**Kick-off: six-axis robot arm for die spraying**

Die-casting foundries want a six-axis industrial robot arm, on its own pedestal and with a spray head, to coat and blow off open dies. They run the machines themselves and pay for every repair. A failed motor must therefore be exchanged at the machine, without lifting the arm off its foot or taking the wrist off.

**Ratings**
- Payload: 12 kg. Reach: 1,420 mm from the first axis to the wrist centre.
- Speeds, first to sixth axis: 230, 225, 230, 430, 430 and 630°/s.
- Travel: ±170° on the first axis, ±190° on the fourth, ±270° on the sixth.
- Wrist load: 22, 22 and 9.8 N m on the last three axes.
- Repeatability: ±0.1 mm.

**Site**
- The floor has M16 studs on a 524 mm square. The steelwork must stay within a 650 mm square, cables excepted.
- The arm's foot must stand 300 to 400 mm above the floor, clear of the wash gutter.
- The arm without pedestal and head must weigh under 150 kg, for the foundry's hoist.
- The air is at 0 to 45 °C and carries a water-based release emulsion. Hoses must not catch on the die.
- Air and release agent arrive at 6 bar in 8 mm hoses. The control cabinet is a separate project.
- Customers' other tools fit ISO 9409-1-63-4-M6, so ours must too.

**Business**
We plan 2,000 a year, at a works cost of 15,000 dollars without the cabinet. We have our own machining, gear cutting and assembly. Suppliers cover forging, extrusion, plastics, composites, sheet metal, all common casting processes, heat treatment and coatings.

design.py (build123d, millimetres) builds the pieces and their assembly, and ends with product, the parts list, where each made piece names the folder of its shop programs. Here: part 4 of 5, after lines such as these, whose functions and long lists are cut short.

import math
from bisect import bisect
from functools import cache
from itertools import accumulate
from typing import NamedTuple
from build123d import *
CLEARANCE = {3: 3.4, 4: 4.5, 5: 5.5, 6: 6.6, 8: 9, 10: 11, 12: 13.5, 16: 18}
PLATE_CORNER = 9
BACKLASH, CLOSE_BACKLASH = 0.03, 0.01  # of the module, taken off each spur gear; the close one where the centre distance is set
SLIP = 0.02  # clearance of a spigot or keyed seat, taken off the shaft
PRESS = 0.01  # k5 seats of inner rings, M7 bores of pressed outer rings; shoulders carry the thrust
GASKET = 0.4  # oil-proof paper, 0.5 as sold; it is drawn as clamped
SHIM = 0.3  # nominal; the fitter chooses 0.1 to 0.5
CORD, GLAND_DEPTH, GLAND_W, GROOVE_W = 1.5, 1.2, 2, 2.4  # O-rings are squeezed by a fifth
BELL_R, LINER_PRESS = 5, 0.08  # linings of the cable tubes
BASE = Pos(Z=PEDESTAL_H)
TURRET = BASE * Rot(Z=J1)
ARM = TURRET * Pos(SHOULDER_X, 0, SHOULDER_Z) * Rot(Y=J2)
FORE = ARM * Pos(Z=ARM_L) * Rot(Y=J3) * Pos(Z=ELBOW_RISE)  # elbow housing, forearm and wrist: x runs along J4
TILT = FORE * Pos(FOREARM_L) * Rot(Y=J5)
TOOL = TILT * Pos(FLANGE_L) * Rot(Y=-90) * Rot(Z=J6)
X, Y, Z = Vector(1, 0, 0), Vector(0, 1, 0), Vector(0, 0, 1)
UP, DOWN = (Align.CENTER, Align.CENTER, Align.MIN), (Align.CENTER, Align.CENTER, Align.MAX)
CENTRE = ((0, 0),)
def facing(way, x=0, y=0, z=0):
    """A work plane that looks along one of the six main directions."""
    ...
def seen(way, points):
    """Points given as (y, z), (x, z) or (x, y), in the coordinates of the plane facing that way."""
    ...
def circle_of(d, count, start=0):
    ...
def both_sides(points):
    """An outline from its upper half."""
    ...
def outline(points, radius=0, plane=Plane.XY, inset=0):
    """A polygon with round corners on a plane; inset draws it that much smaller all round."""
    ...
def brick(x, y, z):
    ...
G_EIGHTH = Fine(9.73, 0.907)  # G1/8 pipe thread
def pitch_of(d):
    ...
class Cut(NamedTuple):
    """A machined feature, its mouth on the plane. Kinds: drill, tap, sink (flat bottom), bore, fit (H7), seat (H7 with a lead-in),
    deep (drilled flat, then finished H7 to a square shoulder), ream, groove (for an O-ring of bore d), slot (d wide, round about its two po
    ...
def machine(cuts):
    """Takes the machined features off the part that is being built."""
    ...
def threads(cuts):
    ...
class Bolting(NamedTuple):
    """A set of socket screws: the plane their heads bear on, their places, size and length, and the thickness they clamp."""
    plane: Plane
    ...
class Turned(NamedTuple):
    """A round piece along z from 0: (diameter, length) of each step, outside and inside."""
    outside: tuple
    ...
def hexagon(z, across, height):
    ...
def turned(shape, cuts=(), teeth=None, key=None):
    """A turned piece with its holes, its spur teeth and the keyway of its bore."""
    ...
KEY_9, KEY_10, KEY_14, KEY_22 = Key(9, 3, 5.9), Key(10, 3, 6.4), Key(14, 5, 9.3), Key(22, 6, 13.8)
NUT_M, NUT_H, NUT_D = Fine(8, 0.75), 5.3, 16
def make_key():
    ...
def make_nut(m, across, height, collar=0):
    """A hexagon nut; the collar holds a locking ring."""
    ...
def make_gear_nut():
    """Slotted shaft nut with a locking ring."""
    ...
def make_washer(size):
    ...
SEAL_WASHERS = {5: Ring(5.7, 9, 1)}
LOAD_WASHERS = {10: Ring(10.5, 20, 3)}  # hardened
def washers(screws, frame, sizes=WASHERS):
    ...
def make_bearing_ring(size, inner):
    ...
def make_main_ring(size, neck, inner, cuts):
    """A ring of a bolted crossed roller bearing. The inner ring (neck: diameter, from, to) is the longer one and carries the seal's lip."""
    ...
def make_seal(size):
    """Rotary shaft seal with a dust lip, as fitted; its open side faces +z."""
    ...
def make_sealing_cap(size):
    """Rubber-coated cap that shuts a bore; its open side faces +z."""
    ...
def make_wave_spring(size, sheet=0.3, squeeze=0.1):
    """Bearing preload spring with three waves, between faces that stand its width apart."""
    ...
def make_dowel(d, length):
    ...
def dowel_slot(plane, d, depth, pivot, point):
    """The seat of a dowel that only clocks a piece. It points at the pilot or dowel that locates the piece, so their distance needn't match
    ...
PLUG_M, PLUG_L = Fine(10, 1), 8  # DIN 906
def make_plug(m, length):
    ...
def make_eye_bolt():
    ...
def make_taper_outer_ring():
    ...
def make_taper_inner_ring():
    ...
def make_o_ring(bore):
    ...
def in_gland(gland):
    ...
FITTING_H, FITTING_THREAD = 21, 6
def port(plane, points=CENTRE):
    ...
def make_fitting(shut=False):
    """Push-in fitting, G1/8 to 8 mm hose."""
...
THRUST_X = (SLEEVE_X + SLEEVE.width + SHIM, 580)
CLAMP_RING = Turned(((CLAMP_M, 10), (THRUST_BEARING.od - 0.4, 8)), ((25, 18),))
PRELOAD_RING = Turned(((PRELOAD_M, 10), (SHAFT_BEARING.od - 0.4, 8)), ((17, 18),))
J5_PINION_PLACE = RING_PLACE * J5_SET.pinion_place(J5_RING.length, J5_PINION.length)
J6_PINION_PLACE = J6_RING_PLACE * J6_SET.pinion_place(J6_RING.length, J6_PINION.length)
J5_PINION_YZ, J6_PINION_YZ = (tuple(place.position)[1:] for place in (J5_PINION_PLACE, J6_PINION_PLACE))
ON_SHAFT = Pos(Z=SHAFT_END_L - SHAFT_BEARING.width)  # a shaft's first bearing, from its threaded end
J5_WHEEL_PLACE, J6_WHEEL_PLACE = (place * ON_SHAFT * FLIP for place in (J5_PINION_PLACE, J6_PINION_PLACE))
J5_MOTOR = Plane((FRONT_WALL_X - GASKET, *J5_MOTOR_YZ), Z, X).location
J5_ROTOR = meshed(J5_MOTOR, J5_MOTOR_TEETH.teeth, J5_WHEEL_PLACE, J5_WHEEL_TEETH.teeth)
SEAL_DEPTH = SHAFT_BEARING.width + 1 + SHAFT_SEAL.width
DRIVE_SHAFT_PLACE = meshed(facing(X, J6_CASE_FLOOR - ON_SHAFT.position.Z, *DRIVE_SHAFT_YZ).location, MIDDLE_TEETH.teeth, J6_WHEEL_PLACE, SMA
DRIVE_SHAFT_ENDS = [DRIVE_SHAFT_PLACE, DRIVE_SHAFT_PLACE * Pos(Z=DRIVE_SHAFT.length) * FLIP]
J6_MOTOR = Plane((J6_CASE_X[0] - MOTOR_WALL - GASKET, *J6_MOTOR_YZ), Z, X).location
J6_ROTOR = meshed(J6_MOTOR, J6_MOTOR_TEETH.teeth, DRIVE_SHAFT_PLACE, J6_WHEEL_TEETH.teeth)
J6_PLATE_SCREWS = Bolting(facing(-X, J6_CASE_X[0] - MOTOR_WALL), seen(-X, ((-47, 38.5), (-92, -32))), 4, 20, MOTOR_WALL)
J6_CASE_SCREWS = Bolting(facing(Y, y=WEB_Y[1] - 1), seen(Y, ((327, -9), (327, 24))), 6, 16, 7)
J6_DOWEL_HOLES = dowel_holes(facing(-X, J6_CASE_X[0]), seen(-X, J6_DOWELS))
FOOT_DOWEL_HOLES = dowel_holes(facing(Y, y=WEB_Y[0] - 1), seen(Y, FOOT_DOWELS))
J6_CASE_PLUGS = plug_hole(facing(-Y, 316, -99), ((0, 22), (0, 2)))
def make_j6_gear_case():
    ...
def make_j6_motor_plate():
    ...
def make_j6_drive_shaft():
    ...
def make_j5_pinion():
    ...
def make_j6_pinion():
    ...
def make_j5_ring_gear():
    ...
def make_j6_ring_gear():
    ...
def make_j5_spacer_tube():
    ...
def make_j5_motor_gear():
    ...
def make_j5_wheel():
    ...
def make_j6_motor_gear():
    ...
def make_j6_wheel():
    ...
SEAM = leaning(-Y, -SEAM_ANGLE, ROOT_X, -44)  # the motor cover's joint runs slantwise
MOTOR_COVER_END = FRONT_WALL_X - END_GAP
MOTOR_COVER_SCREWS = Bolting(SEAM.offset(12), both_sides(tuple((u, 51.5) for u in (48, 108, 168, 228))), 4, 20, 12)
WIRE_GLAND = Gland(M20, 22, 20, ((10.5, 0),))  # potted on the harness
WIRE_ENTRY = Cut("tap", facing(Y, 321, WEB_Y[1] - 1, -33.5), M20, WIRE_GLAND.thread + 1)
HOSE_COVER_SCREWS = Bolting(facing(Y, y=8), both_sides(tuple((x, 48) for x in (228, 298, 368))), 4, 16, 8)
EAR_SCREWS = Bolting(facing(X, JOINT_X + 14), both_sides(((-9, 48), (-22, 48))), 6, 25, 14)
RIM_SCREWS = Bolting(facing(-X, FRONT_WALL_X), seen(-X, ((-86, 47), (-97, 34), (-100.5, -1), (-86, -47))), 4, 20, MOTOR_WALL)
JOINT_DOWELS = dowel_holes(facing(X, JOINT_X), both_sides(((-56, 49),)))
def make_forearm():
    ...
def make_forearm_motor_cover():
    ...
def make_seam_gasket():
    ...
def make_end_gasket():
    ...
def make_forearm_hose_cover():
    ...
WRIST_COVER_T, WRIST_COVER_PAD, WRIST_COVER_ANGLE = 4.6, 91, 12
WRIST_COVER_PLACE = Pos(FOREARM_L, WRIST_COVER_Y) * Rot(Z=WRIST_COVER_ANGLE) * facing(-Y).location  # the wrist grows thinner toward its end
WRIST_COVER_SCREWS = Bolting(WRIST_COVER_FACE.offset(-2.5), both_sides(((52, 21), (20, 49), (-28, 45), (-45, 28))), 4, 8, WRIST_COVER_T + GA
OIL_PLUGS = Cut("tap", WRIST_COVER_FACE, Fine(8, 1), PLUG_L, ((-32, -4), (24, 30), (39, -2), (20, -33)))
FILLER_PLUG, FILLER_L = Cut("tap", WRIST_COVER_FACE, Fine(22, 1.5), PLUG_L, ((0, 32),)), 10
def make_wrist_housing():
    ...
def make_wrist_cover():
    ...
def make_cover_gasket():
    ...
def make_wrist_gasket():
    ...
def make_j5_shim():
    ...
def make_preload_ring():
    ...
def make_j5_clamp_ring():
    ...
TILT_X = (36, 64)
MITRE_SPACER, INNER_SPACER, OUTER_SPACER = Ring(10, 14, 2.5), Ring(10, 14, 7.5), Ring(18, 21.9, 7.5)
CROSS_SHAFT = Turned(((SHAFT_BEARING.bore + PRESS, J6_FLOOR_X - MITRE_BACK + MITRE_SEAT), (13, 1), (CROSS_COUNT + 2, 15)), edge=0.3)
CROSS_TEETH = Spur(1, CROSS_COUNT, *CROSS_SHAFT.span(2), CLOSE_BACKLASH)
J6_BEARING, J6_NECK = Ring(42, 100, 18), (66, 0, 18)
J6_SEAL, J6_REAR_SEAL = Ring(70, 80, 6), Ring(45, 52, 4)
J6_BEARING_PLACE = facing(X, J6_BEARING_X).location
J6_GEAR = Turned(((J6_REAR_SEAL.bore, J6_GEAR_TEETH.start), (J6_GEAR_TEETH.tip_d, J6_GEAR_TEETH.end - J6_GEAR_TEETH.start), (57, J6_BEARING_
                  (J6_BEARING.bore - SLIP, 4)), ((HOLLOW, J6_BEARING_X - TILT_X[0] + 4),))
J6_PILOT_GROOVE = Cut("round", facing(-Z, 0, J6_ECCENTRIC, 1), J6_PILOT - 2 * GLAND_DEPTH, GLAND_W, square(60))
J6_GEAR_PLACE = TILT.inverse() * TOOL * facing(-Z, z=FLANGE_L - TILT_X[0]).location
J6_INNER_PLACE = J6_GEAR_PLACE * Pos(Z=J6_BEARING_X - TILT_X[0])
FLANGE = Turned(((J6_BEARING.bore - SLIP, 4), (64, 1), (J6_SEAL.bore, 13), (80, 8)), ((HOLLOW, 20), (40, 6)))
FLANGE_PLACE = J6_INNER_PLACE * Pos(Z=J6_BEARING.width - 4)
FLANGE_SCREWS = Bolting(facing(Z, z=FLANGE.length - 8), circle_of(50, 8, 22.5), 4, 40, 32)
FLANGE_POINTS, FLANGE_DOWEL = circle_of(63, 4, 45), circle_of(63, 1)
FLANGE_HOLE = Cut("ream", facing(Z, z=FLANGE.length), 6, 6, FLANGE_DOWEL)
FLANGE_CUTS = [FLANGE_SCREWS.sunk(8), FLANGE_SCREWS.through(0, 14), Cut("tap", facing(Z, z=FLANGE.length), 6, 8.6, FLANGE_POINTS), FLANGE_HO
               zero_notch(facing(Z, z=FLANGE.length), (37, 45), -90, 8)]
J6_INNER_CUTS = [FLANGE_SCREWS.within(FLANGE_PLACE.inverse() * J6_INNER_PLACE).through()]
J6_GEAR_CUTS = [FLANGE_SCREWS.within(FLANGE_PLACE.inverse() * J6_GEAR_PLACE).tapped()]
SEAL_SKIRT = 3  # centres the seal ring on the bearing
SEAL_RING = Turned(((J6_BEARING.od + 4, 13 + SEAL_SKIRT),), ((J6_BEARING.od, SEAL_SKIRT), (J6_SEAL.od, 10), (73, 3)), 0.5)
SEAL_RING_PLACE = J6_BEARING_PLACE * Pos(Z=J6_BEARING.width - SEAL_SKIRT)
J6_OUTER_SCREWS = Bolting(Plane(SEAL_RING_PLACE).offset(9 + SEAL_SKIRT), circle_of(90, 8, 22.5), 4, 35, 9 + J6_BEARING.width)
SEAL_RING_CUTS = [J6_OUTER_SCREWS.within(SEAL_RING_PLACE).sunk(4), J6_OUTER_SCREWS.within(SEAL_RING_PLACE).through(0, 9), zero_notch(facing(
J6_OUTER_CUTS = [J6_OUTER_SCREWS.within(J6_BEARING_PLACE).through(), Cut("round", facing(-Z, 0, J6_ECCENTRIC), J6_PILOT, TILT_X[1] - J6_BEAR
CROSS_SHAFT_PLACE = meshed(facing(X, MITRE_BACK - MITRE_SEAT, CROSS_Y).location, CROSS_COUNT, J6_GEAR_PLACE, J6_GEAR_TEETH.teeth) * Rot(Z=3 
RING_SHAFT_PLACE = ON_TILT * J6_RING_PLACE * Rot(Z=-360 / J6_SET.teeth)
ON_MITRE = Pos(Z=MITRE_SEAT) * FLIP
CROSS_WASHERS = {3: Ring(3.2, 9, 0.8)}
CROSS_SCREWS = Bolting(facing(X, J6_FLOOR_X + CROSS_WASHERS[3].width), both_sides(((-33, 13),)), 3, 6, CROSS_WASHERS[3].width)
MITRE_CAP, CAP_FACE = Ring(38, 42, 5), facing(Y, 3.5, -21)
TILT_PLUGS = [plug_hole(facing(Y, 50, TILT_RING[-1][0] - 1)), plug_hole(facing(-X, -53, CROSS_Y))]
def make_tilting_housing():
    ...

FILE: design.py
def make_mitre_gear():
    """Hub's back on z = 0, apex above it."""
    r, rise, bore = MITRE.radius, MITRE.module / math.sqrt(2), KEY_10.shaft / 2
    toe = 1 - MITRE.end / (r * math.sqrt(2))
    gap = Plane((0, 0, -2 * r), (1, 0, 1), (-1, 0, 1)) * MITRE._replace(teeth=MITRE.teeth * math.sqrt(2), backlash=CLOSE_BACKLASH).gap()
    with BuildPart() as gear:
        heel = [(r - 1.6 * rise, -r - 1.6 * rise), (r + rise, rise - r)]
        blank = [(bore, -MITRE_BACK), (MITRE_HUB / 2, -MITRE_BACK), (MITRE_HUB / 2, heel[0][1]), *heel, *[(toe * u, toe * v) for u, v in heel[::-1]], (7, -MITRE_FRONT), (bore, -MITRE_FRONT)]
        revolve(outline(blank, plane=Plane.XZ).moved(Pos(Z=MITRE_BACK)), Axis.Z)
        with Locations((0, 0, MITRE_BACK)), PolarLocations(0, MITRE.teeth, 180 / MITRE.teeth):
            add(Solid.make_loft([gap.outer_wire().transform_geometry(Matrix([[f, 0, 0, 0], [0, f, 0, 0], [0, 0, f, 0]])) for f in (toe - 0.03, 1.04)], True), mode=Mode.SUBTRACT)
        add(brick((0, KEY_10.hub), (-KEY_10.width / 2, KEY_10.width / 2), (0, MITRE_BACK)), mode=Mode.SUBTRACT)
    return gear.part


def make_j6_cross_shaft():
    return turned(CROSS_SHAFT, MITRE_SEAT_CUTS, CROSS_TEETH)


def make_j6_gear():
    return turned(J6_GEAR, J6_GEAR_CUTS, J6_GEAR_TEETH)


def make_j6_seal_ring():
    return turned(SEAL_RING, SEAL_RING_CUTS)


def make_tool_flange():
    return turned(FLANGE, FLANGE_CUTS)


# ---------------------------------------------------------------- spray head

ADAPTER_H, BEAM_T = 8, 10
BEAM_TOP, BEAM_UNDER = -ADAPTER_H, -ADAPTER_H - BEAM_T
ADAPTER = Turned(((80, ADAPTER_H), (40 - SLIP, 4)), ((36, ADAPTER_H + 4),))
BEAM = both_sides(((368, 30), (138, 30), (138, 82), (-10, 82), (-46, 50)))
TOOL_SCREWS = Bolting(facing(-Z, z=BEAM_UNDER), FLANGE_POINTS, 6, 25, -BEAM_UNDER)
# The adapter's spigot centres the head. An m6 dowel, pressed into the flange's H7 hole, clocks it in a radial slot, whose floor shuts the dowel in
TOOL_DOWEL_D, ADAPTER_FACE = FLANGE_HOLE.d + PRESS, facing(Z, z=ADAPTER_H)
ADAPTER_CUTS = [Cut("drill", ADAPTER_FACE, CLEARANCE[6], ADAPTER_H, FLANGE_POINTS), dowel_slot(ADAPTER_FACE, TOOL_DOWEL_D, DOWEL_L - FLANGE_HOLE.depth + 1, *CENTRE, *FLANGE_DOWEL)]
GUIDE_POINTS, RAIL_POINTS, DISTRIBUTOR_POINTS, NECK_POINTS = (both_sides(half) for half in (((78, 64),), ((128, 17), (168, 17)), ((270, 15),), ((358, 20), (358, 0))))
BEAM_SCREWS = Bolting(facing(Z, z=BEAM_TOP - 5), RAIL_POINTS + DISTRIBUTOR_POINTS + NECK_POINTS, 5, 12, BEAM_T - 5)
GUIDE_SCREWS = BEAM_SCREWS._replace(points=GUIDE_POINTS, length=16)
BEAM_FACE = facing(Z, z=BEAM_TOP)
BEAM_CUTS = [
    Cut("bore", BEAM_FACE, 36, BEAM_T), Cut("bore", BEAM_FACE, 74, BEAM_T, ((80, 0),)),
    Cut("drill", BEAM_FACE, 14, BEAM_T, both_sides(((316, 12), (339, 12)))),
    Cut("drill", BEAM_FACE, CLEARANCE[6], BEAM_T, FLANGE_POINTS), BEAM_SCREWS.sunk(5), BEAM_SCREWS.through(), GUIDE_SCREWS.sunk(5), GUIDE_SCREWS.through(),
]


def under_beam(points):
    return BEAM_SCREWS._replace(points=points).tapped()


RAIL = ((120, 176), (-25, 25), (BEAM_UNDER - 15, BEAM_UNDER))
RAIL_CUTS = [under_beam(RAIL_POINTS)]
GUIDE = ((-7, 7), (-15, 15), (-44, 0))
GUIDE_EYE = facing(X, GUIDE[0][1], 0, -28)
GUIDE_CUTS = [Cut("drill", GUIDE_EYE, 20, 2 * GUIDE[0][1]), Cut("tap", facing(Z), 5, 12.5)]
# Each end of the distributor has two ways: the upper one turns outward to the manifold, the lower one runs on to a blow nozzle
DISTRIBUTOR_X, DISTRIBUTOR_CORNER = (250, 278), 4.2
DISTRIBUTOR_HALF = ((24, BEAM_UNDER), (24, -51), (58, -51), (58, -67))  # (y, z)
DISTRIBUTOR = (*DISTRIBUTOR_HALF, *((-y, z) for y, z in DISTRIBUTOR_HALF[::-1]))
WAYS = ((13, -38), (50, -59))
INLETS = port(facing(-X, DISTRIBUTOR_X[0]), seen(-X, [(side * y, z) for side in (-1, 1) for y, z in WAYS]))
OUTLETS = [port(facing(Y * side, DISTRIBUTOR_X[1] - 10, side * DISTRIBUTOR_HALF[0][0], WAYS[0][1])) for side in (-1, 1)]
BLOW_PORTS = port(facing(X, DISTRIBUTOR_X[1]), [(side * WAYS[1][0], WAYS[1][1]) for side in (-1, 1)])
DISTRIBUTOR_CUTS = [under_beam(DISTRIBUTOR_POINTS), INLETS, INLETS._replace(kind="sink", d=7, depth=22), *OUTLETS, BLOW_PORTS]
MANIFOLD = ((368, 434), (-97, 97), (BEAM_UNDER - 28, BEAM_UNDER - 12))
NECK = ((348, MANIFOLD[0][0]), (-30, 30), (MANIFOLD[2][0], BEAM_UNDER))
GALLERY_X, GALLERY_Z = (391, 411), sum(MANIFOLD[2]) / 2
NECK_SCREWS = Bolting(facing(-X, NECK[0][0], 0, GALLERY_Z), circle_of(36, 2), 6, 30, 20)
NECK_CUTS = [under_beam(NECK_POINTS), NECK_SCREWS.through()]
SPRAY_BLOCK, SPRAY_PITCH, SPRAY_ANGLE = (34, 34, 12), 70, 35
RISERS, RISER_D, MIXING_D = ((5.8, -9.3), (-5.8, 9.3)), 3.5, 27
SPRAY_PLACES = [Pos(sum(GALLERY_X) / 2, k * SPRAY_PITCH, MANIFOLD[2][1]) * Rot(Z=SPRAY_ANGLE) for k in (-1, 0, 1)]
SPRAY_SCREWS = Bolting(facing(Z, z=SPRAY_BLOCK[2]), ((13, -13), (-13, 13)), 4, 20, SPRAY_BLOCK[2])
NEEDLE_PORTS = Cut("tap", SPRAY_SCREWS.plane, 5, SPRAY_BLOCK[2], RISERS).within(Rot(Z=SPRAY_ANGLE))
CAP_PORT = Cut("tap", SPRAY_SCREWS.plane, 6, SPRAY_BLOCK[2])
MIXING_ROOM = Cut("bore", facing(-Z), MIXING_D + 2 * CORD, GLAND_DEPTH)
SPRAY_BLOCK_CUTS = [SPRAY_SCREWS.through(), NEEDLE_PORTS, CAP_PORT, MIXING_ROOM]
NOZZLE_PORTS = Cut("tap", facing(-Z, sum(GALLERY_X) / 2, 0, MANIFOLD[2][0]), G_EIGHTH, FITTING_THREAD + 1, [(0, k * SPRAY_PITCH) for k in (-1, 0, 1)])
GALLERIES = Cut("drill", facing(-Y, 0, MANIFOLD[1][0], GALLERY_Z), 7, 2 * MANIFOLD[1][1], [(x, 0) for x in GALLERY_X])  # extruded
AIR_PORT, SPARE_PORT, BLIND_PORT, AGENT_PORT = GALLERY_PORTS = [port(facing(Y * side, x, side * MANIFOLD[1][1], GALLERY_Z)) for x in GALLERY_X for side in (-1, 1)]
# Air and release agent run in two galleries, rise past a needle each into a block's mixing room, and leave through the nozzle under it
MANIFOLD_CUTS = [
    *[SPRAY_SCREWS.within(place.inverse()).tapped() for place in SPRAY_PLACES],
    Cut("drill", facing(Z, sum(GALLERY_X) / 2, 0, MANIFOLD[2][1]), RISER_D, 11, [(x, y + k * SPRAY_PITCH) for k in (-1, 0, 1) for x, y in RISERS + CENTRE]),
    NOZZLE_PORTS, NECK_SCREWS.tapped(), *GALLERY_PORTS,
]


def block(size, cuts):
    with BuildPart() as piece:
        add(brick(*size))
        machine(cuts)
    return piece.part


def make_tool_adapter():
    return turned(ADAPTER, ADAPTER_CUTS)


def make_tool_beam():
    with BuildPart() as beam:
        extrude(outline(BEAM, PLATE_CORNER, BEAM_FACE), BEAM_T, -Z)
        machine(BEAM_CUTS)
    return beam.part


def make_tool_rail():
    return block(RAIL, RAIL_CUTS)


def make_hose_guide():
    return block(GUIDE, GUIDE_CUTS)


def make_distributor():
    with BuildPart() as distributor:
        extrude(outline(DISTRIBUTOR, DISTRIBUTOR_CORNER, facing(X, DISTRIBUTOR_X[0])), DISTRIBUTOR_X[1] - DISTRIBUTOR_X[0], X)
        machine(DISTRIBUTOR_CUTS)
    return distributor.part


def make_tool_neck():
    return block(NECK, NECK_CUTS)


def make_manifold():
    return block(MANIFOLD, [GALLERIES, *MANIFOLD_CUTS])


def make_spray_block():
    with BuildPart() as spray_block:
        Box(*SPRAY_BLOCK, align=UP)
        machine(SPRAY_BLOCK_CUTS)
    return spray_block.part


def make_needle_valve():
    """Drawn open; 2.5 further down its cone shuts the riser."""
    with BuildPart() as valve:
        revolve(Pos(Z=-8) * Turned(((NEEDLE_PORTS.d, 8), (10.5, 8), (6, 3), (10, 7))).section(), Axis.Z)
        revolve(outline(((0, -8), (2, -8), (2, -9), (0, -13)), plane=Plane.XZ), Axis.Z)
        hexagon(0, 11, 5)
    return valve.part


def make_cap():
    with BuildPart() as cap:
        Cylinder(3, 8, align=DOWN)
        hexagon(0, 8, 9)
    return cap.part


def make_nozzle(length):
    with BuildPart() as nozzle:
        Cylinder(G_EIGHTH / 2, FITTING_THREAD, align=DOWN)
        hexagon(0, 14, 5)
        revolve(outline([(0, 5), (6.8, 5), (6.8, 0.4 * length), (2.5, length), (0, length)], plane=Plane.XZ), Axis.Z)
        Hole(1.5)
    return nozzle.part


# ---------------------------------------------------------------- assembly

SMALL_MOTORS = [FORE * place for place in (J4_MOTOR, J5_MOTOR, J6_MOTOR)]
SMALL_ROTORS = [FORE * place for place in (J4_ROTOR, J5_ROTOR, J6_ROTOR)]
SMALL_SEATS = [place * Pos(Z=motor.shoulder) for place, motor in zip(SMALL_ROTORS, (J4_SERVO, SMALL, SMALL))]
MEDIUM_MOTORS = [TURRET * J1_MOTOR, FORE * J3_MOTOR]
KEYED_ENDS = [FORE * place for place in (J4_PINION_PLACE, J5_PINION_PLACE, J6_PINION_PLACE, *DRIVE_SHAFT_ENDS)]
MITRE_SHAFTS = [TILT * RING_SHAFT_PLACE, TILT * CROSS_SHAFT_PLACE]
KEYS = [*[place * Pos(KEY_9.floor, 0, KEY_Z) for place in KEYED_ENDS], *[place * Pos(KEY_10.floor, 0, MITRE_SEAT / 2) for place in MITRE_SHAFTS]]
SHAFT_BEARINGS = [KEYED_ENDS[2] * ON_SHAFT * Pos(Z=SPACER.width), *[place * ON_SHAFT for place in KEYED_ENDS[3:]],
                  *[place * Pos(Z=MITRE_SEAT + MITRE_SPACER.width + z) for place, apart in zip(MITRE_SHAFTS, (0, INNER_SPACER.width)) for z in (0, SHAFT_BEARING.width + apart)]]
THRUST_BEARINGS = [FORE * facing(X, x, *J5_PINION_YZ).location for x in THRUST_X]
NOSE_PLACE = FORE * facing(X, NOSE_X, *J6_PINION_YZ).location


def at_mouths(frame, *cuts):
    return [frame * cut.plane.location * Pos(*point) for cut in cuts for point in cut.points]


def buffers(stop):
    return placed(make_buffer(stop), at_mouths(ARM, stop.screws.tapped()))


PLUGS = (at_mouths(TURRET, J1_INLET, J2_INLET) + at_mouths(BASE, J1_OUTLET) + at_mouths(ARM, J2_OUTLET, J3_INLET) + at_mouths(FORE, J3_OUTLET, *J4_PLUGS, J6_CASE_PLUGS)
         + at_mouths(TILT, *TILT_PLUGS))
O_RINGS = {
    "J1 tube": (J1_TUBE_SEAT[1].d, BASE * J1_UNIT * in_gland(J1_TUBE_SEAT[0])), "J1 reducer": (J1_SEAT[1].d, TURRET * in_gland(J1_SEAT[0])),
    "J2 reducer": (J2_SEAT[1].d, TURRET * in_gland(J2_SEAT[0])), "J3 reducer": (J3_SEAT[1].d, ARM * in_gland(J3_SEAT[0])),
    "Large motor": (LARGE.spigot[0], TURRET * in_gland(J2_MOTOR_SEAT[0])), "Medium motor": (MEDIUM.spigot[0], TURRET * in_gland(J1_MOTOR_SEAT[0]), FORE * in_gland(J3_MOTOR_SEAT[0])),
    "J3 carrier": (J3_GROOVE.d, FORE * in_gland(J3_GROOVE)), "Rear cover": (REAR_SPIGOT[0], FORE * in_gland(REAR_SEAT[0])),
    "J1 crank": (J1_CRANKS.d, *[BASE * in_gland(J1_CRANKS) * Pos(*point) for point in J1_CRANKS.points]), "J2 carrier": (J2_GROOVE.d, ARM * in_gland(J2_GROOVE)),
    "J4 tube": (J4_TUBE_PILOT[0], FORE * J4_RING_PLACE * Pos(Z=J4_RING_FLOOR - GLAND_DEPTH / 2)),
    "J6 pilot": (97, TILT * J6_BEARING_PLACE * J6_PILOT_GROOVE.plane.offset(-GLAND_W / 2).location),
    "Spray block": (MIXING_D, *[TOOL * place * in_gland(MIXING_ROOM) for place in SPRAY_PLACES]),
}
FITTINGS = at_mouths(TOOL, INLETS, *OUTLETS, AIR_PORT, AGENT_PORT) + at_mouths(FORE, *VALVE_PORTS)
NEEDLES, CAPS = ([place for spray in SPRAY_PLACES for place in at_mouths(TOOL * spray, cut)] for cut in (NEEDLE_PORTS, CAP_PORT))

# Screws are class 12.9, and go in with thread locker, as do the threaded rings and the posts. Plugs, fittings and the J5 bearing's screws get thread sealant.
# The bolted faces of the J4, J5 and J6 bearings and of the J6 gear case get anaerobic flange sealant, which isn't drawn
SCREWS = {
    "Foot screw": (FOOT_SCREWS, BASE), "Hatch screw": (HATCH_SCREWS, *COLUMN_PLACES), "Block screw": (BLOCK_SCREWS, BASE),
    "Connector plate screw": (PLATE_SCREWS, BASE), "Socket screw": (SOCKET_SCREWS, BASE), "Battery box screw": (BATTERY_SCREWS, BASE), "Earth screw": (EARTH_SCREW, BASE),
    "Base bracket screw": (BASE_BRACKET_SCREWS, BASE), "Earth bar screw": (EARTH_BAR_SCREWS, BASE),
    "J1 carrier screw": (J1_CARRIER_SCREWS, BASE), "J1 tube screw": (J1_TUBE_SCREWS, BASE * J1_TUBE_PLACE), "J1 case screw": (J1_CASE_SCREWS, TURRET),
    "J1 gear screw": (J1_GEAR_SCREWS, TURRET * J1_GEAR_PLACE), "J1 motor screw": (J1_MOTOR_SCREWS, TURRET), "J1 pinion screw": (J1_END_SCREW, TURRET * J1_ROTOR),
    "Turret cover screw": (TURRET_COVER_SCREWS, TURRET), "Cover front screw": (COVER_FRONT_SCREW, TURRET), "Turret bracket screw": (TURRET_BRACKET_SCREWS, TURRET),
    "J2 case screw": (J2_CASE_SCREWS, TURRET), "J2 motor screw": (J2_MOTOR_SCREWS, TURRET), "J2 input screw": (J2_END_SCREW, TURRET * J2_MOTOR),
    "J2 carrier screw": (J2_CARRIER_SCREWS, ARM), "J3 case screw": (J3_CASE_SCREWS, ARM), "Arm cover screw": (ARM_COVER_SCREWS, ARM), "Arm earth screw": (ARM_EARTH, ARM),
    "J2 buffer screw": (J2_STOP.screws, ARM), "J3 buffer screw": (J3_STOP.screws, ARM), "Mitre screw": (MITRE_SCREW, *MITRE_SHAFTS),
    "J3 carrier screw": (J3_CARRIER_SCREWS, FORE), "J3 motor screw": (J3_MOTOR_SCREWS, FORE), "J3 input screw": (J3_END_SCREW, FORE * J3_MOTOR),
    "J4 bearing screw": (J4_OUTER_SCREWS, FORE), "J4 ring screw": (J4_INNER_SCREWS, FORE), "J4 retainer screw": (J4_RETAINER_SCREWS, FORE),
    "J4 plate screw": (J4_PLATE_SCREWS, FORE), "Rear cover screw": (REAR_SCREWS, FORE), "Elbow cover screw": (ELBOW_COVER_SCREWS, FORE),
    "Elbow bracket screw": (ELBOW_BRACKET_SCREWS, FORE), "Valve screw": (VALVE_SCREWS, FORE),
    "Small motor screw": (SMALL.bolting(Pos()), *SMALL_MOTORS), "Small pinion screw": (SMALL_END_SCREW, *SMALL_SEATS),
    "J6 plate screw": (J6_PLATE_SCREWS, FORE), "J6 case screw": (J6_CASE_SCREWS, FORE), "Motor cover screw": (MOTOR_COVER_SCREWS, FORE),
    "Hose cover screw": (HOSE_COVER_SCREWS, FORE), "Wrist ear screw": (EAR_SCREWS, FORE), "Wrist rim screw": (RIM_SCREWS, FORE),
    "Cross shaft screw": (CROSS_SCREWS, TILT), "Wrist cover screw": (WRIST_COVER_SCREWS, FORE), "J5 bearing screw": (J5_OUTER_SCREWS, FORE),
    "J5 ring screw": (J5_INNER_SCREWS, TILT), "J6 bearing screw": (J6_OUTER_SCREWS, TILT), "Flange screw": (FLANGE_SCREWS, TILT * FLANGE_PLACE),
    "Tool screw": (TOOL_SCREWS, TOOL), "Beam screw": (BEAM_SCREWS, TOOL), "Guide screw": (GUIDE_SCREWS, TOOL), "Neck screw": (NECK_SCREWS, TOOL),
    "Spray block screw": (SPRAY_SCREWS, *[TOOL * place for place in SPRAY_PLACES]),
}


def screws(name):
    bolting, *frames = SCREWS[name]
    return bolting.screws(*frames)


def placed(piece, places):
    return [place * piece for place in places]


def o_rings(name):
    bore, *places = O_RINGS[name]
    return placed(make_o_ring(bore), places)


if __name__ == "__main__":
    assembly = Compound(children=[
        Pos() * make_pedestal_foot(),  # Pedestal foot-1
        *placed(make_pedestal_column(), COLUMN_PLACES),  # Pedestal column
        BASE * make_pedestal_top(),  # Pedestal top-1
        *placed(make_pedestal_hatch(), [place * Pos(Z=PEDESTAL_WALL) for place in COLUMN_PLACES]),  # Pedestal hatch
        *placed(make_nut(*WELD_NUT), [place * Pos(*point) * FLIP for place in COLUMN_PLACES for point in HATCH_POINTS]),  # Weld nut
        BASE * BLOCK_PLACE * make_foot_block(),  # Foot block-1
        BASE * make_base(),  # Base-1
        BASE * J1_STOP.plane.offset(-STOP_DEPTH).location * make_stop_pin(),  # Stop pin-1
        *buffers(J2_STOP),  # J2 buffer
        *buffers(J3_STOP),  # J3 buffer
        BASE * PANEL.location * make_plate_gasket(),  # Plate gasket-1
        BASE * PLATE_BACK.location * make_connector_plate(),  # Connector plate-1
        BASE * PLATE_FACE.location * make_socket_gasket(),  # Socket gasket-1
        BASE * BASE_BRACKET_PLACE * make_base_bracket(),  # Base bracket-1
        BASE * EARTH_BAR_PLACE * make_earth_bar(),  # Earth bar-1
        BASE * UNIT_FACE.location * make_socket(),  # Base socket-1
        BASE * UNIT_FACE.location * make_hood(),  # Connector hood-1
        *placed(make_locking_lever(), [BASE * UNIT_FACE.location * Pos(HOOD_U) * Rot(Z=angle) * Pos(-HOOD_U) for angle in (0, 180)]),  # Locking lever
        BASE * UNIT_FACE.location * make_battery_box(),  # Battery box-1
        *placed(make_gland(HOSE_GLAND), at_mouths(BASE, HOSE_ENTRY)),  # Hose gland
        at_mouths(BASE * UNIT_FACE.location, HOOD_ENTRIES)[0] * make_gland(POWER_GLAND),  # Power gland-1
        at_mouths(BASE * UNIT_FACE.location, HOOD_ENTRIES)[1] * make_gland(HOOD_GLAND),  # Hood gland-1
        BASE * J1_UNIT * make_reducer_carrier(J1_REDUCER, J1_CARRIER_CUTS),  # J1 reducer carrier-1
        TURRET * J1_UNIT * make_reducer_case(J1_REDUCER, J1_CASE_CUTS),  # J1 reducer case-1
        TURRET * J1_SUN_PLACE * turned(J1_SUN, J1_SUN_CUTS),  # J1 reducer input-1
        BASE * J1_TUBE_PLACE * make_j1_cable_tube(),  # J1 cable tube-1
        BASE * J1_TUBE_PLACE * Pos(Z=-BELL_R) * make_j1_tube_liner(),  # J1 tube liner-1
        TURRET * J1_GEAR_PLACE * make_j1_centre_gear(),  # J1 centre gear-1
        TURRET * Pos(Z=J1_BEARING_Z) * make_bearing_ring(J1_BEARING, True),  # J1 gear bearing inner ring-1
        TURRET * Pos(Z=J1_BEARING_Z) * make_bearing_ring(J1_BEARING, False),  # J1 gear bearing outer ring-1
        TURRET * Pos(Z=J1_SEAL_Z + 1 + J1_SEAL.width) * FLIP * make_seal(J1_SEAL),  # J1 seal-1
        TURRET * make_turret(),  # Turret-1
        TURRET * Pos(Z=PIPE_FOOT) * make_standpipe(),  # Standpipe-1
        TURRET * J1_GLAND_PLACE * make_gland(J1_GLAND),  # J1 gland-1
        *placed(make_stator(MEDIUM), MEDIUM_MOTORS),  # Medium motor stator
        *placed(make_rotor(MEDIUM), [TURRET * J1_ROTOR, FORE * J3_MOTOR]),  # Medium motor rotor
        *placed(make_brake(MEDIUM), MEDIUM_MOTORS),  # Medium motor brake
        *placed(make_encoder(MEDIUM), MEDIUM_MOTORS),  # Medium motor encoder
        TURRET * J1_ROTOR * Pos(Z=MEDIUM.shoulder) * make_j1_pinion(),  # J1 pinion-1
        TURRET * J1_ROTOR * Pos(Z=MEDIUM.shoulder + MEDIUM.seat) * make_washer(WASHER_5),  # J1 pinion washer-1
        TURRET * EYE.location * Rot(Z=90) * make_eye_bolt(),  # Eye bolt-1
        *o_rings("J1 tube"),  # J1 tube seal ring
        *o_rings("J1 crank"),  # J1 crank seal ring
        *o_rings("J2 carrier"),  # J2 carrier seal ring
        *o_rings("J4 tube"),  # J4 tube seal ring
        *o_rings("J1 reducer"),  # J1 reducer seal ring
        *o_rings("J2 reducer"),  # J2 reducer seal ring
        *o_rings("J3 reducer"),  # J3 reducer seal ring
        *o_rings("J3 carrier"),  # J3 carrier seal ring
        *o_rings("Large motor"),  # Large motor seal ring
        *o_rings("Medium motor"),  # Medium motor seal ring
        *o_rings("Rear cover"),  # Rear cover seal ring
        *o_rings("J6 pilot"),  # J6 pilot seal ring
        *o_rings("Spray block"),  # Spray block seal ring
        TURRET * J2_UNIT * make_reducer_case(J2_REDUCER, J2_CASE_CUTS),  # J2 reducer case-1
        ARM * J2_CARRIER * make_reducer_carrier(J2_REDUCER, J2_CARRIER_CUTS),  # J2 reducer carrier-1
        TURRET * J2_MOTOR * make_input_gear(LARGE, J2_SLEEVE, J2_INPUT_TEETH),  # J2 reducer input-1
        TURRET * J2_MOTOR * make_stator(LARGE),  # Large motor stator-1
        TURRET * J2_MOTOR * make_rotor(LARGE),  # Large motor rotor-1
        TURRET * J2_MOTOR * make_brake(LARGE),  # Large motor brake-1
        TURRET * J2_MOTOR * make_encoder(LARGE),  # Large motor encoder-1
        TURRET * TURRET_BRACKET_PLACE * make_turret_bracket(),  # Turret bracket-1
        *placed(make_post(*LONG_POST), at_mouths(TURRET, TURRET_POSTS)),  # Turret cover post
        TURRET * make_turret_cover(),  # Turret cover-1
        ARM * make_lower_arm(),  # Lower arm-1
        ARM * ARM_COVER_PLACE * make_arm_cable_cover(),  # Arm cable cover-1
        ARM * WARNING_PLACE * make_warning_plate(),  # Warning plate-1
        ARM * J3_UNIT * make_reducer_case(J3_REDUCER, J3_CASE_CUTS),  # J3 reducer case-1
        FORE * J3_CARRIER * make_reducer_carrier(J3_REDUCER, J3_CARRIER_CUTS),  # J3 reducer carrier-1
        FORE * J3_MOTOR * make_input_gear(MEDIUM, J3_SLEEVE, J3_INPUT_TEETH),  # J3 reducer input-1
        FORE * make_elbow_housing(),  # Elbow housing-1
        FORE * J4_BEARING_PLACE * make_main_ring(J4_BEARING, J4_NECK, False, J4_OUTER_CUTS),  # J4 bearing outer ring-1
        FORE * J4_BEARING_PLACE * make_main_ring(J4_BEARING, J4_NECK, True, J4_INNER_CUTS),  # J4 bearing inner ring-1
        FORE * facing(-X, HEAD_FRONT).location * make_seal(J4_SEAL),  # J4 seal-1
        FORE * J4_RING_PLACE * make_j4_ring_gear(),  # J4 ring gear-1
        FORE * J4_TUBE_PLACE * make_j4_cable_tube(),  # J4 cable tube-1
        FORE * J4_TUBE_PLACE * Pos(Z=J4_TUBE.length + BELL_R) * FLIP * make_j4_tube_liner(),  # J4 tube liner-1
        FORE * facing(X, J4_RING_BACK).location * make_j4_shim(),  # J4 shim-1
        FORE * REAR_COVER_PLACE * make_rear_cover(),  # Rear cover-1
        FORE * REAR_COVER_PLACE * Pos(Z=REAR_SPIGOT[1] - J4_REAR_SEAL.width) * make_seal(J4_REAR_SEAL),  # J4 rear seal-1
        FORE * J4_WHEEL_PLACE * FLIP * make_washer(TAPER_SHIM),  # Taper shim-1
        FORE * J4_TAPERS[0] * FLIP * make_j4_spacer(),  # J4 spacer-1
        FORE * Pos(Z=J4_CASE_Z - GASKET) * make_j4_gasket(),  # J4 gasket-1
        *placed(make_motor_gasket(), SMALL_MOTORS),  # Motor gasket
        FORE * J4_PINION_PLACE * make_j4_pinion(),  # J4 hypoid pinion-1
        *placed(make_taper_inner_ring(), [FORE * place for place in J4_TAPERS]),  # Taper bearing inner ring
        *placed(make_taper_outer_ring(), [FORE * place for place in J4_TAPERS]),  # Taper bearing outer ring
        FORE * J4_CUP_FACE.location * make_j4_retainer(),  # J4 retainer-1
        FORE * J4_WHEEL_PLACE * make_j4_wheel(),  # J4 spur wheel-1
        FORE * make_j4_motor_plate(),  # J4 motor plate-1
        SMALL_MOTORS[0] * make_stator(J4_SERVO),  # J4 motor stator-1
        SMALL_ROTORS[0] * make_rotor(J4_SERVO),  # J4 motor rotor-1
        SMALL_MOTORS[0] * make_brake(J4_SERVO),  # J4 motor brake-1
        SMALL_MOTORS[0] * make_encoder(J4_SERVO),  # J4 motor encoder-1
        *placed(make_stator(SMALL), SMALL_MOTORS[1:]),  # Small motor stator
        *placed(make_rotor(SMALL), SMALL_ROTORS[1:]),  # Small motor rotor
        *placed(make_brake(SMALL), SMALL_MOTORS[1:]),  # Small motor brake
        *placed(make_encoder(SMALL), SMALL_MOTORS[1:]),  # Small motor encoder
        *placed(make_small_gear(), [SMALL_SEATS[0], FORE * J6_WHEEL_PLACE]),  # Spur gear 20
        SMALL_SEATS[1] * make_j5_motor_gear(),  # Spur gear 19-1
        SMALL_SEATS[2] * make_j6_motor_gear(),  # Spur gear 22-1
        *placed(make_washer(WASHER_4), [place * Pos(Z=SMALL.seat) for place in SMALL_SEATS]),  # Small pinion washer
        *washers(TURRET_COVER_SCREWS, TURRET) + washers(ELBOW_COVER_SCREWS, FORE),  # Cover washer
        *washers(COVER_FRONT_SCREW, TURRET),  # Cover front washer
        *washers(EARTH_SCREW, BASE) + washers(ARM_EARTH, ARM),  # Earth lock washer
        *washers(J4_OUTER_SCREWS, FORE, SEAL_WASHERS) + washers(J4_INNER_SCREWS, FORE, SEAL_WASHERS),  # J4 bonded washer
        *washers(J2_CARRIER_SCREWS, ARM, LOAD_WASHERS),  # J2 load washer
        *placed(make_dowel(CARRIER_DOWEL_D, CARRIER_DOWEL[1]), [place * Pos(*points[0], CARRIER_HOLE_L - CARRIER_DOWEL[1]) for place, points in ((ARM * J2_CARRIER, J2_DOWEL), (FORE * J3_CARRIER, J3_DOWEL))]),  # Carrier dowel
        FORE * J3_CARRIER_SCREWS.plane.offset(-PRESSURE_RING_T).location * make_j3_pressure_ring(),  # J3 pressure ring-1
        *washers(CROSS_SCREWS, TILT, CROSS_WASHERS),  # Cross shaft washer
        KEYED_ENDS[4] * ON_SHAFT * FLIP * make_middle_gear(),  # Spur gear 26-1
        KEYED_ENDS[1] * ON_SHAFT * FLIP * make_j5_wheel(),  # Spur gear 27-1
        KEYED_ENDS[3] * ON_SHAFT * FLIP * make_j6_wheel(),  # Spur gear 24-1
        *placed(make_key(), KEYS),  # Key
        *placed(make_gear_nut(), [place * ON_SHAFT * Pos(Z=-GEAR_L - NUT_H) for place in KEYED_ENDS]),  # Gear nut

        *placed(make_post(*SHORT_POST), at_mouths(FORE, ELBOW_POSTS)),  # Elbow cover post
        FORE * make_elbow_cover(),  # Elbow cover-1
        FORE * ELBOW_BRACKET_PLACE * make_elbow_bracket(),  # Elbow bracket-1
        FORE * make_valve_block(),  # Valve block-1
        FORE * J4_BRACKET_PLACE * make_j4_tie_bracket(),  # J4 tie bracket-1
        *placed(make_nut(*VALVE_NUT), [FORE * Pos(*point, ELBOW_DECK_Z) * FLIP for point in VALVE_POINTS]),  # Bracket nut
        FORE * make_forearm(),  # Forearm-1
        FORE * WIRE_ENTRY.plane.location * make_gland(WIRE_GLAND),  # Wire gland-1
        FORE * make_j6_gear_case(),  # J6 gear case-1
        FORE * make_j6_motor_plate(),  # J6 motor plate-1
        FORE * DRIVE_SHAFT_PLACE * make_j6_drive_shaft(),  # J6 drive shaft-1
        *placed(make_seal(SHAFT_SEAL), [place * Pos(Z=SEAL_DEPTH + z) * FLIP for place, z in zip(SHAFT_BEARINGS[1:3], (WAVE_SPRING.width, 0))]),  # Drive shaft seal
        SHAFT_BEARINGS[1] * Pos(Z=SHAFT_BEARING.width) * make_wave_spring(WAVE_SPRING),  # Wave spring-1
        KEYED_ENDS[2] * ON_SHAFT * make_washer(SPACER),  # Spacer-1
        KEYED_ENDS[1] * ON_SHAFT * make_washer(SLEEVE),  # J5 sleeve-1
        *placed(make_bearing_ring(SHAFT_BEARING, True), SHAFT_BEARINGS),  # Shaft bearing inner ring
        *placed(make_bearing_ring(SHAFT_BEARING, False), SHAFT_BEARINGS),  # Shaft bearing outer ring
        FORE * make_forearm_motor_cover(),  # Forearm motor cover-1
        FORE * SEAM.location * make_seam_gasket(),  # Seam gasket-1
        FORE * facing(X, MOTOR_COVER_END).location * make_end_gasket(),  # End gasket-1
        FORE * make_forearm_hose_cover(),  # Forearm hose cover-1
        *placed(make_dowel(DOWEL_D, DOWEL_L), [place * Pos(Z=-DOWEL_L / 2) for place in at_mouths(FORE, JOINT_DOWELS, J4_DOWEL_HOLES, J6_DOWEL_HOLES, FOOT_DOWEL_HOLES)]),  # Dowel
        FORE * facing(X, JOINT_X).location * make_wrist_gasket(),  # Wrist gasket-1
        FORE * make_wrist_housing(),  # Wrist housing-1
        FORE * J5_PINION_PLACE * make_j5_pinion(),  # J5 hypoid pinion-1
        FORE * J6_PINION_PLACE * make_j6_pinion(),  # J6 hypoid pinion-1
        NOSE_PLACE * make_bearing_ring(NOSE_BEARING, True),  # Nose bearing inner ring-1
        NOSE_PLACE * make_bearing_ring(NOSE_BEARING, False),  # Nose bearing outer ring-1
        SHAFT_BEARINGS[0] * Pos(Z=-PRELOAD_RING.length) * make_preload_ring(),  # Preload ring-1
        *placed(make_bearing_ring(THRUST_BEARING, True), THRUST_BEARINGS),  # J5 pinion bearing inner ring
        *placed(make_bearing_ring(THRUST_BEARING, False), THRUST_BEARINGS),  # J5 pinion bearing outer ring
        THRUST_BEARINGS[0] * Pos(Z=THRUST_BEARING.width) * make_j5_spacer_tube(),  # J5 spacer tube-1
        THRUST_BEARINGS[0] * Pos(Z=-SHIM) * make_washer(THRUST_SHIM),  # J5 pinion shim-1
        THRUST_BEARINGS[0] * Pos(Z=-CLAMP_RING.length) * make_j5_clamp_ring(),  # J5 clamp ring-1
        FORE * J5_BEARING_PLACE * make_main_ring(J5_BEARING, J5_NECK, False, J5_OUTER_CUTS),  # J5 bearing outer ring-1
        TILT * J5_INNER_PLACE * make_main_ring(J5_BEARING, J5_NECK, True, J5_INNER_CUTS),  # J5 bearing inner ring-1
        FORE * J5_BEARING_PLACE * Pos(Z=-J5_SEAL.width) * make_seal(J5_SEAL),  # J5 seal-1
        FORE * RING_PLACE * make_j5_ring_gear(),  # J5 ring gear-1
        MITRE_SHAFTS[0] * make_j6_ring_gear(),  # J6 ring gear-1
        TILT * facing(-Y, y=RING_BACK_Y + SHIM).location * make_j5_shim(),  # J5 shim-1
        SHAFT_BEARINGS[4] * Pos(Z=SHAFT_BEARING.width) * make_washer(J6_SHIM),  # J6 shim-1
        *placed(make_washer(MITRE_SHIM), [SHAFT_BEARINGS[k] * Pos(Z=-SHIM) for k in (3, 5)]),  # Mitre shim
        SHAFT_BEARINGS[4] * Pos(Z=SHAFT_BEARING.width) * make_washer(RECESS_SHIM),  # Recess shim-1
        FORE * WRIST_COVER_PLACE * Pos(Z=-WRIST_COVER_T - GASKET) * make_cover_gasket(),  # Cover gasket-1
        FORE * WRIST_COVER_PLACE * make_wrist_cover(),  # Wrist cover-1
        *placed(make_plug(OIL_PLUGS.d, PLUG_L), at_mouths(FORE, OIL_PLUGS)),  # Oil plug
        *placed(make_plug(FILLER_PLUG.d, FILLER_L), at_mouths(FORE, FILLER_PLUG)),  # Filler plug
        *placed(make_plug(PLUG_M, PLUG_L), PLUGS),  # Grease plug
        TILT * make_tilting_housing(),  # Tilting housing-1
        TILT * CAP_FACE.reverse().location * make_sealing_cap(MITRE_CAP),  # Sealing cap-1
        *placed(make_mitre_gear(), [place * ON_MITRE for place in MITRE_SHAFTS]),  # Mitre gear
        *placed(make_washer(MITRE_SPACER), [place * Pos(Z=MITRE_SEAT) for place in MITRE_SHAFTS]),  # Mitre spacer
        *placed(make_washer(MITRE_WASHER), [place * Pos(Z=-MITRE_SCREW.grip) for place in MITRE_SHAFTS]),  # Mitre washer
        SHAFT_BEARINGS[5] * Pos(Z=SHAFT_BEARING.width) * make_washer(INNER_SPACER),  # Inner spacer-1
        SHAFT_BEARINGS[5] * Pos(Z=SHAFT_BEARING.width) * make_washer(OUTER_SPACER),  # Outer spacer-1
        TILT * CROSS_SHAFT_PLACE * make_j6_cross_shaft(),  # J6 cross shaft-1
        TILT * J6_GEAR_PLACE * make_j6_gear(),  # J6 gear-1
        TILT * facing(X, TILT_X[0] + 1.5).location * make_seal(J6_REAR_SEAL),  # J6 rear seal-1
        TILT * J6_BEARING_PLACE * make_main_ring(J6_BEARING, J6_NECK, False, J6_OUTER_CUTS),  # J6 bearing outer ring-1
        TILT * J6_INNER_PLACE * make_main_ring(J6_BEARING, J6_NECK, True, J6_INNER_CUTS),  # J6 bearing inner ring-1
        TILT * SEAL_RING_PLACE * make_j6_seal_ring(),  # J6 seal ring-1
        TILT * SEAL_RING_PLACE * Pos(Z=SEAL_SKIRT + SEAL_RING.inside[1][1]) * FLIP * make_seal(J6_SEAL),  # J6 seal-1
        TILT * FLANGE_PLACE * make_tool_flange(),  # Tool flange-1
        TOOL * Pos(*FLANGE_DOWEL[0], FLANGE_HOLE.depth - DOWEL_L) * make_dowel(TOOL_DOWEL_D, DOWEL_L),  # Tool dowel-1
        TOOL * Pos(Z=BEAM_TOP) * make_tool_adapter(),  # Tool adapter-1
        TOOL * make_tool_beam(),  # Tool beam-1
        TOOL * make_tool_rail(),  # Tool rail-1
        *placed(make_hose_guide(), [TOOL * Pos(*point, BEAM_UNDER) for point in GUIDE_POINTS]),  # Hose guide
        TOOL * make_distributor(),  # Distributor-1
        TOOL * make_tool_neck(),  # Tool neck-1
        TOOL * make_manifold(),  # Manifold-1
        *placed(make_spray_block(), [TOOL * place for place in SPRAY_PLACES]),  # Spray block
        *placed(make_needle_valve(), NEEDLES),  # Needle valve
        *placed(make_cap(), CAPS),  # Cleaning plug
        *placed(make_nozzle(24), at_mouths(TOOL, NOZZLE_PORTS)),  # Spray nozzle
        *placed(make_nozzle(44), at_mouths(TOOL, BLOW_PORTS)),  # Blow nozzle
        *placed(make_fitting(), FITTINGS),  # Hose fitting
        *placed(make_fitting(shut=True), at_mouths(TOOL, SPARE_PORT)),  # Self sealing fitting
        *placed(make_plug(G_EIGHTH, FITTING_THREAD), at_mouths(TOOL, BLIND_PORT)),  # Gallery plug
        *screws("Foot screw"),  # Foot screw
        *screws("Hatch screw"),  # Hatch screw
        *screws("Block screw"),  # Block screw
        *screws("Connector plate screw"),  # Connector plate screw
        *screws("Socket screw"),  # Socket screw
        *screws("Battery box screw"),  # Battery box screw
        *screws("Earth screw"),  # Earth screw
        *screws("Base bracket screw"),  # Base bracket screw
        *screws("Earth bar screw"),  # Earth bar screw
        *screws("J1 carrier screw"),  # J1 carrier screw
        *screws("J1 tube screw"),  # J1 tube screw
        *screws("J1 case screw"),  # J1 case screw
        *screws("J1 gear screw"),  # J1 gear screw
        *screws("J1 motor screw"),  # J1 motor screw
        *screws("J1 pinion screw"),  # J1 pinion screw
        *screws("Turret cover screw"),  # Turret cover screw
        *screws("Cover front screw"),  # Cover front screw
        *screws("Turret bracket screw"),  # Turret bracket screw
        *screws("J2 case screw"),  # J2 case screw
        *screws("J2 motor screw"),  # J2 motor screw
        *screws("J2 input screw"),  # J2 input screw
        *screws("J2 carrier screw"),  # J2 carrier screw
        *screws("J2 buffer screw"),  # J2 buffer screw
        *screws("J3 buffer screw"),  # J3 buffer screw
        *screws("Mitre screw"),  # Mitre screw
        *screws("J3 case screw"),  # J3 case screw
        *screws("Arm cover screw"),  # Arm cover screw
        *screws("Arm earth screw"),  # Arm earth screw
        *screws("J3 carrier screw"),  # J3 carrier screw
        *screws("J3 motor screw"),  # J3 motor screw
        *screws("J3 input screw"),  # J3 input screw
        *screws("J4 bearing screw"),  # J4 bearing screw
        *screws("J4 ring screw"),  # J4 ring screw
        *screws("J4 retainer screw"),  # J4 retainer screw
        *screws("J4 plate screw"),  # J4 plate screw
        *screws("Rear cover screw"),  # Rear cover screw
        *screws("Elbow cover screw"),  # Elbow cover screw
        *screws("Elbow bracket screw"),  # Elbow bracket screw
        *screws("Valve screw"),  # Valve screw
        *screws("Small motor screw"),  # Small motor screw
        *screws("Small pinion screw"),  # Small pinion screw
        *screws("J6 plate screw"),  # J6 plate screw
        *screws("J6 case screw"),  # J6 case screw
        *screws("Motor cover screw"),  # Motor cover screw
        *screws("Hose cover screw"),  # Hose cover screw
        *screws("Wrist ear screw"),  # Wrist ear screw
        *screws("Wrist rim screw"),  # Wrist rim screw
        *screws("Cross shaft screw"),  # Cross shaft screw
        *screws("Wrist cover screw"),  # Wrist cover screw
        *screws("J5 bearing screw"),  # J5 bearing screw
        *screws("J5 ring screw"),  # J5 ring screw
        *screws("J6 bearing screw"),  # J6 bearing screw
        *screws("Flange screw"),  # Flange screw
        *screws("Tool screw"),  # Tool screw
        *screws("Beam screw"),  # Beam screw
        *screws("Guide screw"),  # Guide screw
        *screws("Neck screw"),  # Neck screw
        *screws("Spray block screw"),  # Spray block screw
    ])

    # ------------------------------------------------------------ pieces

    YELLOW, GREY, PALE = "#f2dc1e paint", "#54595b paint", "#d9d9d6 paint"
    CAST, PLATE, GEAR_STEEL = "aluminium A356", "aluminium 6061-T6", "case-hardening steel 16MnCr5"
    MOTOR_PARTS = {"stator": ("steel", "black paint", 0.55), "rotor": ("steel", "ground steel", 0.22), "brake": ("steel", "black paint", 0.19), "encoder": ("PBT-GF30", "#c0281e plastic", 0.04)}

    def made(pieces, material, finish):
        return {name: {"folder": name.lower().replace(" ", "_"), "material": material, "finish": finish} for name in pieces.split(", ")}

    def bought(name, grams, finish="blackened steel", material="steel", **more):
        return {"bought": name, "material": material, "finish": finish, "grams": grams, **more}

    def male(d, length, start=0):
        return [{"male": True, "d": float(d), "pitch": pitch_of(d), "from": [0, 0, start], "to": [0, 0, start - length]}]

    def female(d, height):
        return threads([Cut("tap", facing(Z, z=height), d, height)])

    def motor_pieces(size, motor, rating, grams):
        tapped = {"rotor": threads([motor.end_hole])}
        name = f"AC servo motor {motor.frame} mm, 200 V, {rating}, with shaft seal, 24 V brake and absolute encoder" + ", IP67" * bool(motor.socket_angle)
        return {f"{size} motor {part}": bought(name, round(share * grams), finish, material, threads=tapped.get(part, [])) for part, (material, finish, share) in MOTOR_PARTS.items()}

    def reducer_pieces(axis, name, grams, carrier_cuts, input_cuts=()):
        tapped = (threads(carrier_cuts), [], threads(input_cuts))
        return {f"{axis} reducer {part}": bought(name, mass, threads=holes) for part, mass, holes in zip(("carrier", "case", "input"), grams, tapped)}

    def bearing_pieces(piece, name, grams, finish="ground steel", outer_cuts=()):
        return {f"{piece} {ring} ring": bought(name, mass, finish, "bearing steel", threads=threads(cuts)) for ring, mass, cuts in zip(("inner", "outer"), grams, ((), outer_cuts))}

    pieces = {
        **made("Pedestal foot, Pedestal column, Pedestal top, Pedestal hatch", "mild steel S235", PALE),
        **made("Foot block, J6 seal ring, Tool flange", "steel C45", "blackened steel"),
        # The seal tracks of the flange and of both cable tubes are hard-chromed
        **made("J1 cable tube, J4 cable tube", "steel C45", "blackened steel"), **made("J4 spacer, J5 spacer tube", "steel C45", "steel"),
        **made("Seam gasket, Plate gasket, Socket gasket", "rubber", "black rubber"), **made("End gasket", "foam", "black rubber"),
        **made("Base", "cast iron", GREY), **made("Turret", "ductile iron", YELLOW),
        **made("Lower arm, Elbow housing, Forearm, Forearm motor cover, Forearm hose cover, Wrist housing, Tilting housing", CAST, YELLOW),
        **made("Turret cover, Elbow cover", "ABS", "#f2dc1e plastic"), **made("Warning plate", "ABS", "#d8434a plastic"),
        **made("Turret bracket, Arm cable cover, Elbow bracket", "structural steel S355", YELLOW),
        **made("Connector plate", "mild steel S235", GREY), **made("J4 retainer, Stop pin", "structural steel S355", "blackened steel"), **made("J4 shim, J5 shim", "stainless spring steel 301", "steel"),
        **made("Motor gasket, J4 gasket, Wrist gasket, Cover gasket", "card", "card"),
        **{name: {**made(name, "steel C45", "blackened steel")[name], "threads": male(*ring.outside[0], ring.outside[0][1])} for name, ring in (("Preload ring", PRELOAD_RING), ("J5 clamp ring", CLAMP_RING))},
        **made("J1 centre gear, J1 pinion, J4 ring gear, J4 hypoid pinion, J4 spur wheel, Spur gear 19, Spur gear 20, Spur gear 22, Spur gear 24, Spur gear 26, Spur gear 27, J5 hypoid pinion, J5 ring gear, "
               "J6 drive shaft, J6 hypoid pinion, J6 ring gear", GEAR_STEEL, "steel"),
        # The teeth of the last J6 pair are induction-hardened on a tempered body, which hardly warps, instead of being carburised and ground
        **made("J6 cross shaft, J6 gear", "alloy steel 42CrMo4", "steel"),
        **made("J6 gear case, J6 motor plate, Manifold, Spray block", PLATE, "aluminium"), **made("Wrist cover, J4 motor plate", PLATE, YELLOW),
        **made("Tool beam, Tool neck, Tool rail", PLATE, "#85858c anodised aluminium"), **made("Rear cover, Tool adapter, Distributor", PLATE, "#202022 anodised aluminium"),
        **made("Hose guide, J1 tube liner, J4 tube liner", "acetal (POM)", "black plastic"), **made("J3 pressure ring", "wear steel 450 HB", "blackened steel"),
        **made("Base bracket", "structural steel S355", "zinc steel"), **made("J4 tie bracket", "structural steel S355", "black paint"),
        "Standpipe": {**made("Standpipe", PLATE, YELLOW)["Standpipe"], "threads": threads([PIPE_THREAD])},
        **motor_pieces("Large", LARGE, "2.5 kW, 8 N m, 4000 rpm", 9600), **motor_pieces("Medium", MEDIUM, "1 kW, 2.9 N m, 5000 rpm", 4200),
        **motor_pieces("Small", SMALL, "350 W, 0.65 N m, 6000 rpm", 1300), **motor_pieces("J4", J4_SERVO, "350 W, 0.65 N m, 6000 rpm", 1350),
        **reducer_pieces("J1", "cycloidal reducer RV-50C, hollow, 32.54:1, 490 N m", (9200, 4600, 1000), J1_CARRIER_CUTS, J1_SUN_CUTS),
        **reducer_pieces("J2", "cycloidal reducer RV-42N, 105:1, 412 N m", (4000, 2300, 250), J2_CARRIER_CUTS),
        **reducer_pieces("J3", "cycloidal reducer RV-25N, 107.66:1, 245 N m", (2500, 1300, 220), J3_CARRIER_CUTS),
        **bearing_pieces("J1 gear bearing", f"ball bearing 6814, {J1_BEARING}", (60, 75)),
        **bearing_pieces("J4 bearing", f"bolted crossed roller bearing {J4_BEARING}, made to order", (1150, 990), outer_cuts=J4_OUTER_CUTS),
        **bearing_pieces("J5 bearing", f"bolted crossed roller bearing {J5_BEARING}, made to order", (280, 260)),
        **bearing_pieces("J6 bearing", f"bolted crossed roller bearing {J6_BEARING}, made to order", (280, 590), "blackened steel"),
        **bearing_pieces("Taper bearing", "taper roller bearing 30202, 15 x 35 x 11.75", (34, 16)),
        **bearing_pieces("Shaft bearing", f"angular contact ball bearing 7900, {SHAFT_BEARING}", (4, 6)),
        **bearing_pieces("J5 pinion bearing", f"angular contact ball bearing 7201 B, {THRUST_BEARING}", (14, 22)),
        **bearing_pieces("Nose bearing", f"angular contact ball bearing 7801, {NOSE_BEARING}", (3, 4)),
        **{name: bought(f"rotary shaft seal {size}, type AS with dust lip, nbr", grams, "black rubber", "rubber") for name, size, grams in (
            ("J1 seal", J1_SEAL, 20), ("J4 seal", J4_SEAL, 32), ("J4 rear seal", J4_REAR_SEAL, 18), ("J5 seal", J5_SEAL, 8), ("J6 seal", J6_SEAL, 11), ("J6 rear seal", J6_REAR_SEAL, 4),
            ("Drive shaft seal", SHAFT_SEAL, 1))},
        **{name: bought(f"hexagon standoff M6 x {length}, male and female", round(0.67 * length), "zinc steel", threads=male(6, stud) + threads([post_hole(length)]))
           for name, (length, stud) in (("Turret cover post", LONG_POST), ("Elbow cover post", SHORT_POST))},
        **{name: bought(f"taper screw plug DIN906 M{m:g}x{m.pitch}, steel", grams, threads=male(m, length))
           for name, m, length, grams in (("Grease plug", PLUG_M, PLUG_L, 4), ("Oil plug", OIL_PLUGS.d, PLUG_L, 2.5), ("Filler plug", FILLER_PLUG.d, FILLER_L, 24))},
        **{name: {"bought": f"ISO{7380 if bolting.button else 4762} M{bolting.m}x{bolting.length}", "finish": "zinc steel" if name in ("Beam screw", "Guide screw", "Block screw") else "blackened steel"} for name, (bolting, *_) in SCREWS.items()},
        **{f"{name} seal ring": {"bought": f"ORING {bore}x{CORD}"} for name, (bore, *_) in O_RINGS.items()},
        **{name: bought(f"shim ring {size}, steel", grams, "steel")
           for name, size, grams in (("Taper shim", TAPER_SHIM, 0.4), ("J5 pinion shim", THRUST_SHIM, 0.3), ("J6 shim", J6_SHIM, 0.2), ("Mitre shim", MITRE_SHIM, 0.4), ("Recess shim", RECESS_SHIM, 2))},
        "J4 bonded washer": bought(f"bonded seal M5, {SEAL_WASHERS[5]}, nitrile", 0.22, "zinc steel"), "J2 load washer": bought(f"hardened washer {LOAD_WASHERS[10]}, 45 HRC", 5.4),
        **{name: bought(f"hardened spacer sleeve {size}", grams, "ground steel") for name, size, grams in (
            ("Spacer", SPACER, 7.5), ("J5 sleeve", SLEEVE, 9), ("Mitre spacer", MITRE_SPACER, 1.5), ("Inner spacer", INNER_SPACER, 4.4), ("Outer spacer", OUTER_SPACER, 7.2))},
        **{name: bought("polyurethane buffer block {} x {} x {}, 95 Shore A, counterbored for M6".format(*stop.size), grams, "#3a2a1c rubber", "polyurethane")
           for name, stop, grams in (("J2 buffer", J2_STOP, 36), ("J3 buffer", J3_STOP, 15))},
        **{name: bought(f"cable gland M{size.m:g} x 1.5, IP68, {seal}", grams, "nickel", "brass", threads=male(size.m, size.thread)) for name, size, seal, grams in (
            ("Hose gland", HOSE_GLAND, "seal with two holes of 8", 65), ("Hood gland", HOOD_GLAND, "with screen contact", 55), ("Wire gland", WIRE_GLAND, "potted", 38),
            ("Power gland", POWER_GLAND, "with screen contact, for cables of 13 to 18", 70), ("J1 gland", J1_GLAND, "slit seal with one hole of 19 and two of 8", 270))},
        "Cross shaft washer": bought("large washer ISO7093 M3, 9 x 0.8, hardened", 0.35), "Mitre washer": bought(f"hardened washer {MITRE_WASHER}", 1.1),
        "Wave spring": bought("wave spring washer for a bearing of 22, 60 N", 0.4, "steel", "spring steel", flexible=True),
        "Sealing cap": bought(f"sealing cap VK {MITRE_CAP.od} x {MITRE_CAP.width}, nbr", 7, "black rubber", "rubber"),
        "Gear nut": bought(f"self-locking slotted shaft nut M{NUT_M:g}x{NUT_M.pitch}", 5, "steel", threads=female(NUT_M, NUT_H)),
        "Weld nut": bought("hexagon weld nut DIN929 M10", 10, PALE, "mild steel S235", threads=female(WELD_NUT[0], WELD_NUT[2])),
        "Bracket nut": {"bought": "ISO10511 M4"}, "Dowel": {"bought": f"ISO2338 {DOWEL_D}x{DOWEL_L}"},
        "Tool dowel": bought(f"dowel pin ISO2338 {FLANGE_HOLE.d} m6 x {DOWEL_L}", 2.7, "ground steel"), "Carrier dowel": bought("hardened dowel pin ISO8734 {} x {}".format(*CARRIER_DOWEL), 15, "ground steel"),
